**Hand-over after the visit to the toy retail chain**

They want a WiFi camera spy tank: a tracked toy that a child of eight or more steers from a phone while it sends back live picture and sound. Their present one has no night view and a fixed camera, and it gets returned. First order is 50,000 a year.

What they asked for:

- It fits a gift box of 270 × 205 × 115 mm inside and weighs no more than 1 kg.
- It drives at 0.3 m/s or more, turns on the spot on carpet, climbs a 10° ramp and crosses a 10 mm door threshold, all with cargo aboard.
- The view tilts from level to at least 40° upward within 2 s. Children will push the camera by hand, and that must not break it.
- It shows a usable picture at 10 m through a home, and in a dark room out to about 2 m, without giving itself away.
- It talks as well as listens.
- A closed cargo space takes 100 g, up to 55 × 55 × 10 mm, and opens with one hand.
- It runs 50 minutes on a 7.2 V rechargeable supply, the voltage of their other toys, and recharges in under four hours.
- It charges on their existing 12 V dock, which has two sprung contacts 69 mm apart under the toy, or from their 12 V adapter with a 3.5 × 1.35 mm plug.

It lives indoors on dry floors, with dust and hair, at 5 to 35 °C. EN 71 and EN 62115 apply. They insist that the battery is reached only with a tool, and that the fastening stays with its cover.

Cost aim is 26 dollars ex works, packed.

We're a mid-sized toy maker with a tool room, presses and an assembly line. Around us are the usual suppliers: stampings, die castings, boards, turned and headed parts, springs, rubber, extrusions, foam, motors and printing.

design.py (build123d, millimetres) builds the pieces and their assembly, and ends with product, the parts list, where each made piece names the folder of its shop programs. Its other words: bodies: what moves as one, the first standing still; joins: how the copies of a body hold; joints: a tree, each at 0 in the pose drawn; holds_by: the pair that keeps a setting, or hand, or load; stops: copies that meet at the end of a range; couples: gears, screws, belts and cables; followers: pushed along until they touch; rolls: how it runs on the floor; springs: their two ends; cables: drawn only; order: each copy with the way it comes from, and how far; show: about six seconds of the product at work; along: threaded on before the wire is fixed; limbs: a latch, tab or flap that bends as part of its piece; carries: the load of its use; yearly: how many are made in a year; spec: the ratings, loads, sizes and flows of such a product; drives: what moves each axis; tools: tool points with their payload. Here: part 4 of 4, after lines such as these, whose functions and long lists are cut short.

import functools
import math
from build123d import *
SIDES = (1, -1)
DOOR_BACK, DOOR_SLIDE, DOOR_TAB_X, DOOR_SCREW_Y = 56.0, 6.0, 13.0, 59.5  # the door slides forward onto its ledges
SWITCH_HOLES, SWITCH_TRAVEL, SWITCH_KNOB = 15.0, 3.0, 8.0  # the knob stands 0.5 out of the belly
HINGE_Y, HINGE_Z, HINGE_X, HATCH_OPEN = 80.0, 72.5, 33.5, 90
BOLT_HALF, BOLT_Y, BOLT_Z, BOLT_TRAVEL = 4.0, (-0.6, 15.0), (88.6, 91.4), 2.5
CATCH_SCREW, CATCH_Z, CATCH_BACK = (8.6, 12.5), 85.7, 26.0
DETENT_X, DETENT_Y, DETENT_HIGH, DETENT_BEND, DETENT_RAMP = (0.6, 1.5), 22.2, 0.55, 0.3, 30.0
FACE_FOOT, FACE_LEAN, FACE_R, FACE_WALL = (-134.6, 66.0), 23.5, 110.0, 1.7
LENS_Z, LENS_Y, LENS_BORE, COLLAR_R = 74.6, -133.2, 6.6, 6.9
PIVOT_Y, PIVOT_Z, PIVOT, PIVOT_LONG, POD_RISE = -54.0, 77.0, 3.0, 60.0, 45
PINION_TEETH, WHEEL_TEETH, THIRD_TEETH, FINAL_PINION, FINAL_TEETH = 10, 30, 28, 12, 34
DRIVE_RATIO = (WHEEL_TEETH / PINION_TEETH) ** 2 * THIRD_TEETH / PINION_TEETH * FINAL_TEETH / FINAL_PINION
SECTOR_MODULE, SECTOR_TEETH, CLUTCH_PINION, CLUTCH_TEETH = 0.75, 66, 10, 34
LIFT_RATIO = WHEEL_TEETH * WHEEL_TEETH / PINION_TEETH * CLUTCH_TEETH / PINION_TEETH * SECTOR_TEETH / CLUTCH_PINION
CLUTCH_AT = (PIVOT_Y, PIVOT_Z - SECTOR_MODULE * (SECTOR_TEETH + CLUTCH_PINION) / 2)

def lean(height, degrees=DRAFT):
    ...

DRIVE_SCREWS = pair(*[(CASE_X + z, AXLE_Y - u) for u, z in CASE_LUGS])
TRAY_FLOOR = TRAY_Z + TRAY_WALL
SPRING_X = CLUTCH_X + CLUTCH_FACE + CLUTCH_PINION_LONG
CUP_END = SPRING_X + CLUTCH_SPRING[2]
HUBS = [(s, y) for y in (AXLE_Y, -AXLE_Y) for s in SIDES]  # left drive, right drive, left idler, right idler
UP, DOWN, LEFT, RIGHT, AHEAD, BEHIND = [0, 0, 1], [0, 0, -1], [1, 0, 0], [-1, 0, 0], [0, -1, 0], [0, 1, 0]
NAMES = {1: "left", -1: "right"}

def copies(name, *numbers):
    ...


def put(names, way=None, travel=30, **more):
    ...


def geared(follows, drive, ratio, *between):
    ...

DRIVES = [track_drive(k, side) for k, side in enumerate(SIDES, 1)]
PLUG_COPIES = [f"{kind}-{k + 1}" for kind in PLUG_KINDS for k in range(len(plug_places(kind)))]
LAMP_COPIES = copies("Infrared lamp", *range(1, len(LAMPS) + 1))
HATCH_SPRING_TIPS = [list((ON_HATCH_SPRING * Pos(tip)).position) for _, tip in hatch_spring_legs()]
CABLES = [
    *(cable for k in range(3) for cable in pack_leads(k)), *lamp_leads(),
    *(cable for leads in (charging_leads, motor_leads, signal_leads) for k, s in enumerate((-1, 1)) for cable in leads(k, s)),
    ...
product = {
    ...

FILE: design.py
    "stops": [
        {"joint": "hatch", "at": 0, "between": ["Hatch-1", "Tray-1"]},
        {"joint": "hatch", "at": HATCH_OPEN, "between": ["Hatch-1", "Tray-1"]},
        {"joint": "bolt", "at": 0, "between": ["Hatch bolt-1", "Hatch-1"]},
        {"joint": "bolt", "at": BOLT_TRAVEL, "between": ["Hatch bolt-1", "Hatch-1"]},
        *({"joint": "power", "at": at, "between": ["Switch knob-1", "Power switch-1"]} for at in (0, SWITCH_TRAVEL)),
    ],
    "couples": [
        *DRIVES[0]["couples"], *DRIVES[1]["couples"],
        geared("clutch", "pod", -SECTOR_TEETH / CLUTCH_PINION, "Clutch pinion-1", "Sector-1"),
        geared("elevator gear", "clutch", -CLUTCH_TEETH / PINION_TEETH, "Compound gear-6", "Clutch wheel-1"),
        geared("worm wheel", "elevator gear", -WHEEL_TEETH / PINION_TEETH, "Compound gear-5", "Compound gear-6"),
        geared("elevator rotor", "worm wheel", -WHEEL_TEETH, "Worm-1", "Compound gear-5"),
    ],
    "drives": [
        # Four spur stages pass two thirds of the motor's torque
        *({"joint": f"{NAMES[s]} drive", "by": [f"Drive motor-{k}", f"Drive rotor-{k}"], "rated": 0.06, "peak": 0.15,
           "speed": round(8000 * 6 / DRIVE_RATIO)} for k, s in enumerate(SIDES, 1)),
        # The worm holds the pod, and the clutch sets the peak
        {"joint": "pod", "by": ["Elevator motor-1", "Elevator rotor-1"], "rated": 0.08, "peak": 0.11,
         "speed": round(9000 * 6 / LIFT_RATIO)},
    ],
    "tools": [{"on": "Lens-1", "at": [0, LENS_Y, LENS_Z], "payload_kg": 0}, {"on": "Tray-1", "at": [0, 36, TRAY_FLOOR], "payload_kg": 0.1}],
    # The wheels run on their tracks, which go round with them
    "rolls": {"along": AHEAD,
              "wheels": [[f"{NAMES[s]} {'drive' if y > 0 else 'idler'}", f"Wheel-{k}"] for k, (s, y) in enumerate(HUBS, 1)]},
    "limbs": [{"name": f"{NAMES[s]} prong", "of": "Hatch bolt-1", "at": [s * sum(DETENT_X) / 2, BOLT_Y[1], sum(BOLT_Z) / 2], "axis": [0, 0, s],
               "box": [[min(0, 3 * s), BOLT_Y[1] + 0.1, BOLT_Z[0] - 1], [max(0, 3 * s), CATCH_BACK, BOLT_Z[1] + 1]], "range": [0, 3]}
              for s in SIDES],
    "followers": [
        *({"joint": f"{end} switch", "between": [f"Switch leaf-{k}", "Sector-1"], "toward": -1} for k, end in enumerate(("down", "up"), 1)),
        *({"joint": f"{NAMES[s]} prong", "between": ["Hatch bolt-1", "Bolt cover-1"], "toward": -1} for s in SIDES),
    ],
    "springs": [
        {"copy": "Hatch spring-1", "from": ["frame", HATCH_SPRING_TIPS[1]], "to": ["hatch", HATCH_SPRING_TIPS[0]]},
        {"copy": "Clutch spring-1", "from": ["frame", [CUP_END, *CLUTCH_AT]], "to": ["clutch", [SPRING_X, *CLUTCH_AT]]},
    ],
    "cables": CABLES,
    "order": [
        put("Lower hull-1"), put("Stub axle-1", LEFT, 25), put("Stub axle-2", RIGHT, 25), put(copies("Charging stud", 1, 2), DOWN, 12),
        put("Door insert-1", UP, 60), put(copies("Ring terminal", 1, 2), UP, 60), put(copies("Stud nut", 1, 2), UP, 60),
        put(["Power switch-1", "Switch knob-1"], UP, 60), put(["Reset board-1", "Speaker-1", "Charging socket-1"], UP, 60),
        put("Speaker clamp-1", UP), put([f"{part} screw-{k}" for part in ("Switch", "Reset", "Speaker", "Socket") for k in (1, 2)], UP, 60),
        *DRIVES[0]["steps"], *DRIVES[1]["steps"], put(copies("Drive screw", *range(1, len(DRIVE_SCREWS) + 1)), UP, 50),
        {"group": "controller", "steps": [put("Main board-1"), put(PLUG_COPIES, UP, 12)]},
        put("@controller", UP, 40), put(copies("Board screw", 1, 2, 3, 4), UP, 40),
        {"group": "lamps", "steps": [put("Lamp board-1"), put([*LAMP_COPIES, "Microphone-1"], AHEAD, 16)]},
        {"group": "roof", "steps": [put("Pod top-1"), put(copies("Signal lamp", 1, 2), DOWN, 40)]},
        {"group": "pod", "steps": [
            put("Pod base-1"), put("@lamps", UP), put("Pod face-1", AHEAD), put(["Camera-1", "Lens-1"], path=[[0, 21, 0], [0, 0, 30]]),
            put(copies("Face screw", 1, 2), BEHIND, 14), put("@roof", [0, lean(1, FACE_LEAN), 1], 50),
            put(copies("Pod screw", 1, 2, 3), DOWN), put("Sector-1", DOWN)]},
        {"group": "worm motor", "steps": [put(["Elevator motor-1", "Elevator rotor-1"]), put("Worm-1", BEHIND, 12)]},
        {"group": "elevator", "steps": [
            put("Elevator case-1"), put(["Elevator pin-1", "Elevator pin-2", "Clutch pin-1"], LEFT, 40), put("@worm motor", LEFT),
            *(put(part, LEFT, 40) for part in ("Compound gear-5", "Compound gear-6", "Clutch wheel-1", "Clutch pinion-1", "Clutch spring-1",
                                               "Elevator lid-1")),
            put(copies("Lid screw", 1, 2), LEFT), put(["End switch-2", "Switch leaf-2"], LEFT), put("End switch screw-2", LEFT)]},
        # The elevator slides back into the cradle's hooks. The down switch comes after the pod, and meets its peg from behind.
        {"group": "turret", "steps": [
            put("Pod cradle-1"), put("@elevator", path=[[0, -6, 0], [0, 0, -30]]), put(copies("Elevator screw", 1, 2), DOWN),
            put("@pod", UP, 45), put("Pivot pin-1", LEFT, 65),
            put(["End switch-1", "Switch leaf-1"], path=[[1.7, 0, 0], [0, 3, 0], [30, 0, 0]]), put("End switch screw-1", LEFT)]},
        {"group": "hatch", "steps": [put("Hatch-1"), put("Hatch bolt-1", DOWN), put("Bolt cover-1", DOWN),
                                     put(copies("Cover screw", 1, 2), DOWN)]},
        {"group": "cargo", "steps": [put("Tray-1"), put("@hatch", UP), put("Hatch spring-1", LEFT, 15), put("Hinge pin-1", LEFT, 20),
                                     put("Hinge pin-2", RIGHT, 20)]},
        {"group": "top", "steps": [
            put("Upper shell-1"), put(["Antenna base-1", "Antenna rod-1"], UP), put("Antenna nut-1", DOWN), put("Radio-1", DOWN),
            put(copies("Radio screw", 1, 2), DOWN),
            put("@turret", DOWN, 50), put(copies("Cradle screw", 1, 2, 3, 4), DOWN), put("@cargo", DOWN, 45),
            put(copies("Tray screw", 1, 2, 3, 4), DOWN),
            put(["Left panel-1", "Right panel-1"], DOWN), put(copies("Panel screw", *range(1, 7)), DOWN, 12)]},
        put("@top", UP, 60), put(copies("Hull screw", *range(1, 7)), DOWN, 60),
        *(step for k, (s, _) in enumerate(HUBS, 1) for step in (
            {"group": f"wheel {k}", "steps": [put(f"Wheel-{k}"), put(f"Drum-{k}", [-s, 0, 0])]},
            put(f"@wheel {k}", [s, 0, 0]), put(f"Hub washer-{k}", [s, 0, 0], 12), put(f"Hub screw-{k}", [s, 0, 0], 16))),
        # The endless tracks are stretched over the wheels' rims by hand
        put("Track-1", in_place="wound"), put("Track-2", in_place="wound"),
        put("Battery-1", DOWN), put("Pack plug-1", DOWN),
        {"group": "door", "steps": [put("Battery door-1"), put("Battery pad-1", UP, 10)]},
        put("@door", path=[[0, DOOR_SLIDE, 0], [0, 0, -30]]), put("Door screw-1", DOWN, 15),
    ],
    "show": [
        {"move": {"antenna": 90, "power": SWITCH_TRAVEL}, "seconds": 0.8},
        {"move": {"roll": 250, "pod": POD_RISE}, "seconds": 2},
        {"light": True, "seconds": 0.4},
        {"move": {"bolt": BOLT_TRAVEL}, "seconds": 0.3},
        {"move": {"hatch": HATCH_OPEN}, "seconds": 0.8},
        {"move": {"hatch": 0}, "seconds": 0.7},
        {"move": {"bolt": 0}, "seconds": 0.2},
        {"move": {"roll": 0, "pod": 0}, "seconds": 1.8},
    ],
    "carries": [{"on": ["Tray-1"], "newtons": 1}],
    "spec": {"grams": 850, "size": [182, 242, 100], "volts": 7.2, "run_hours": 0.83},
}
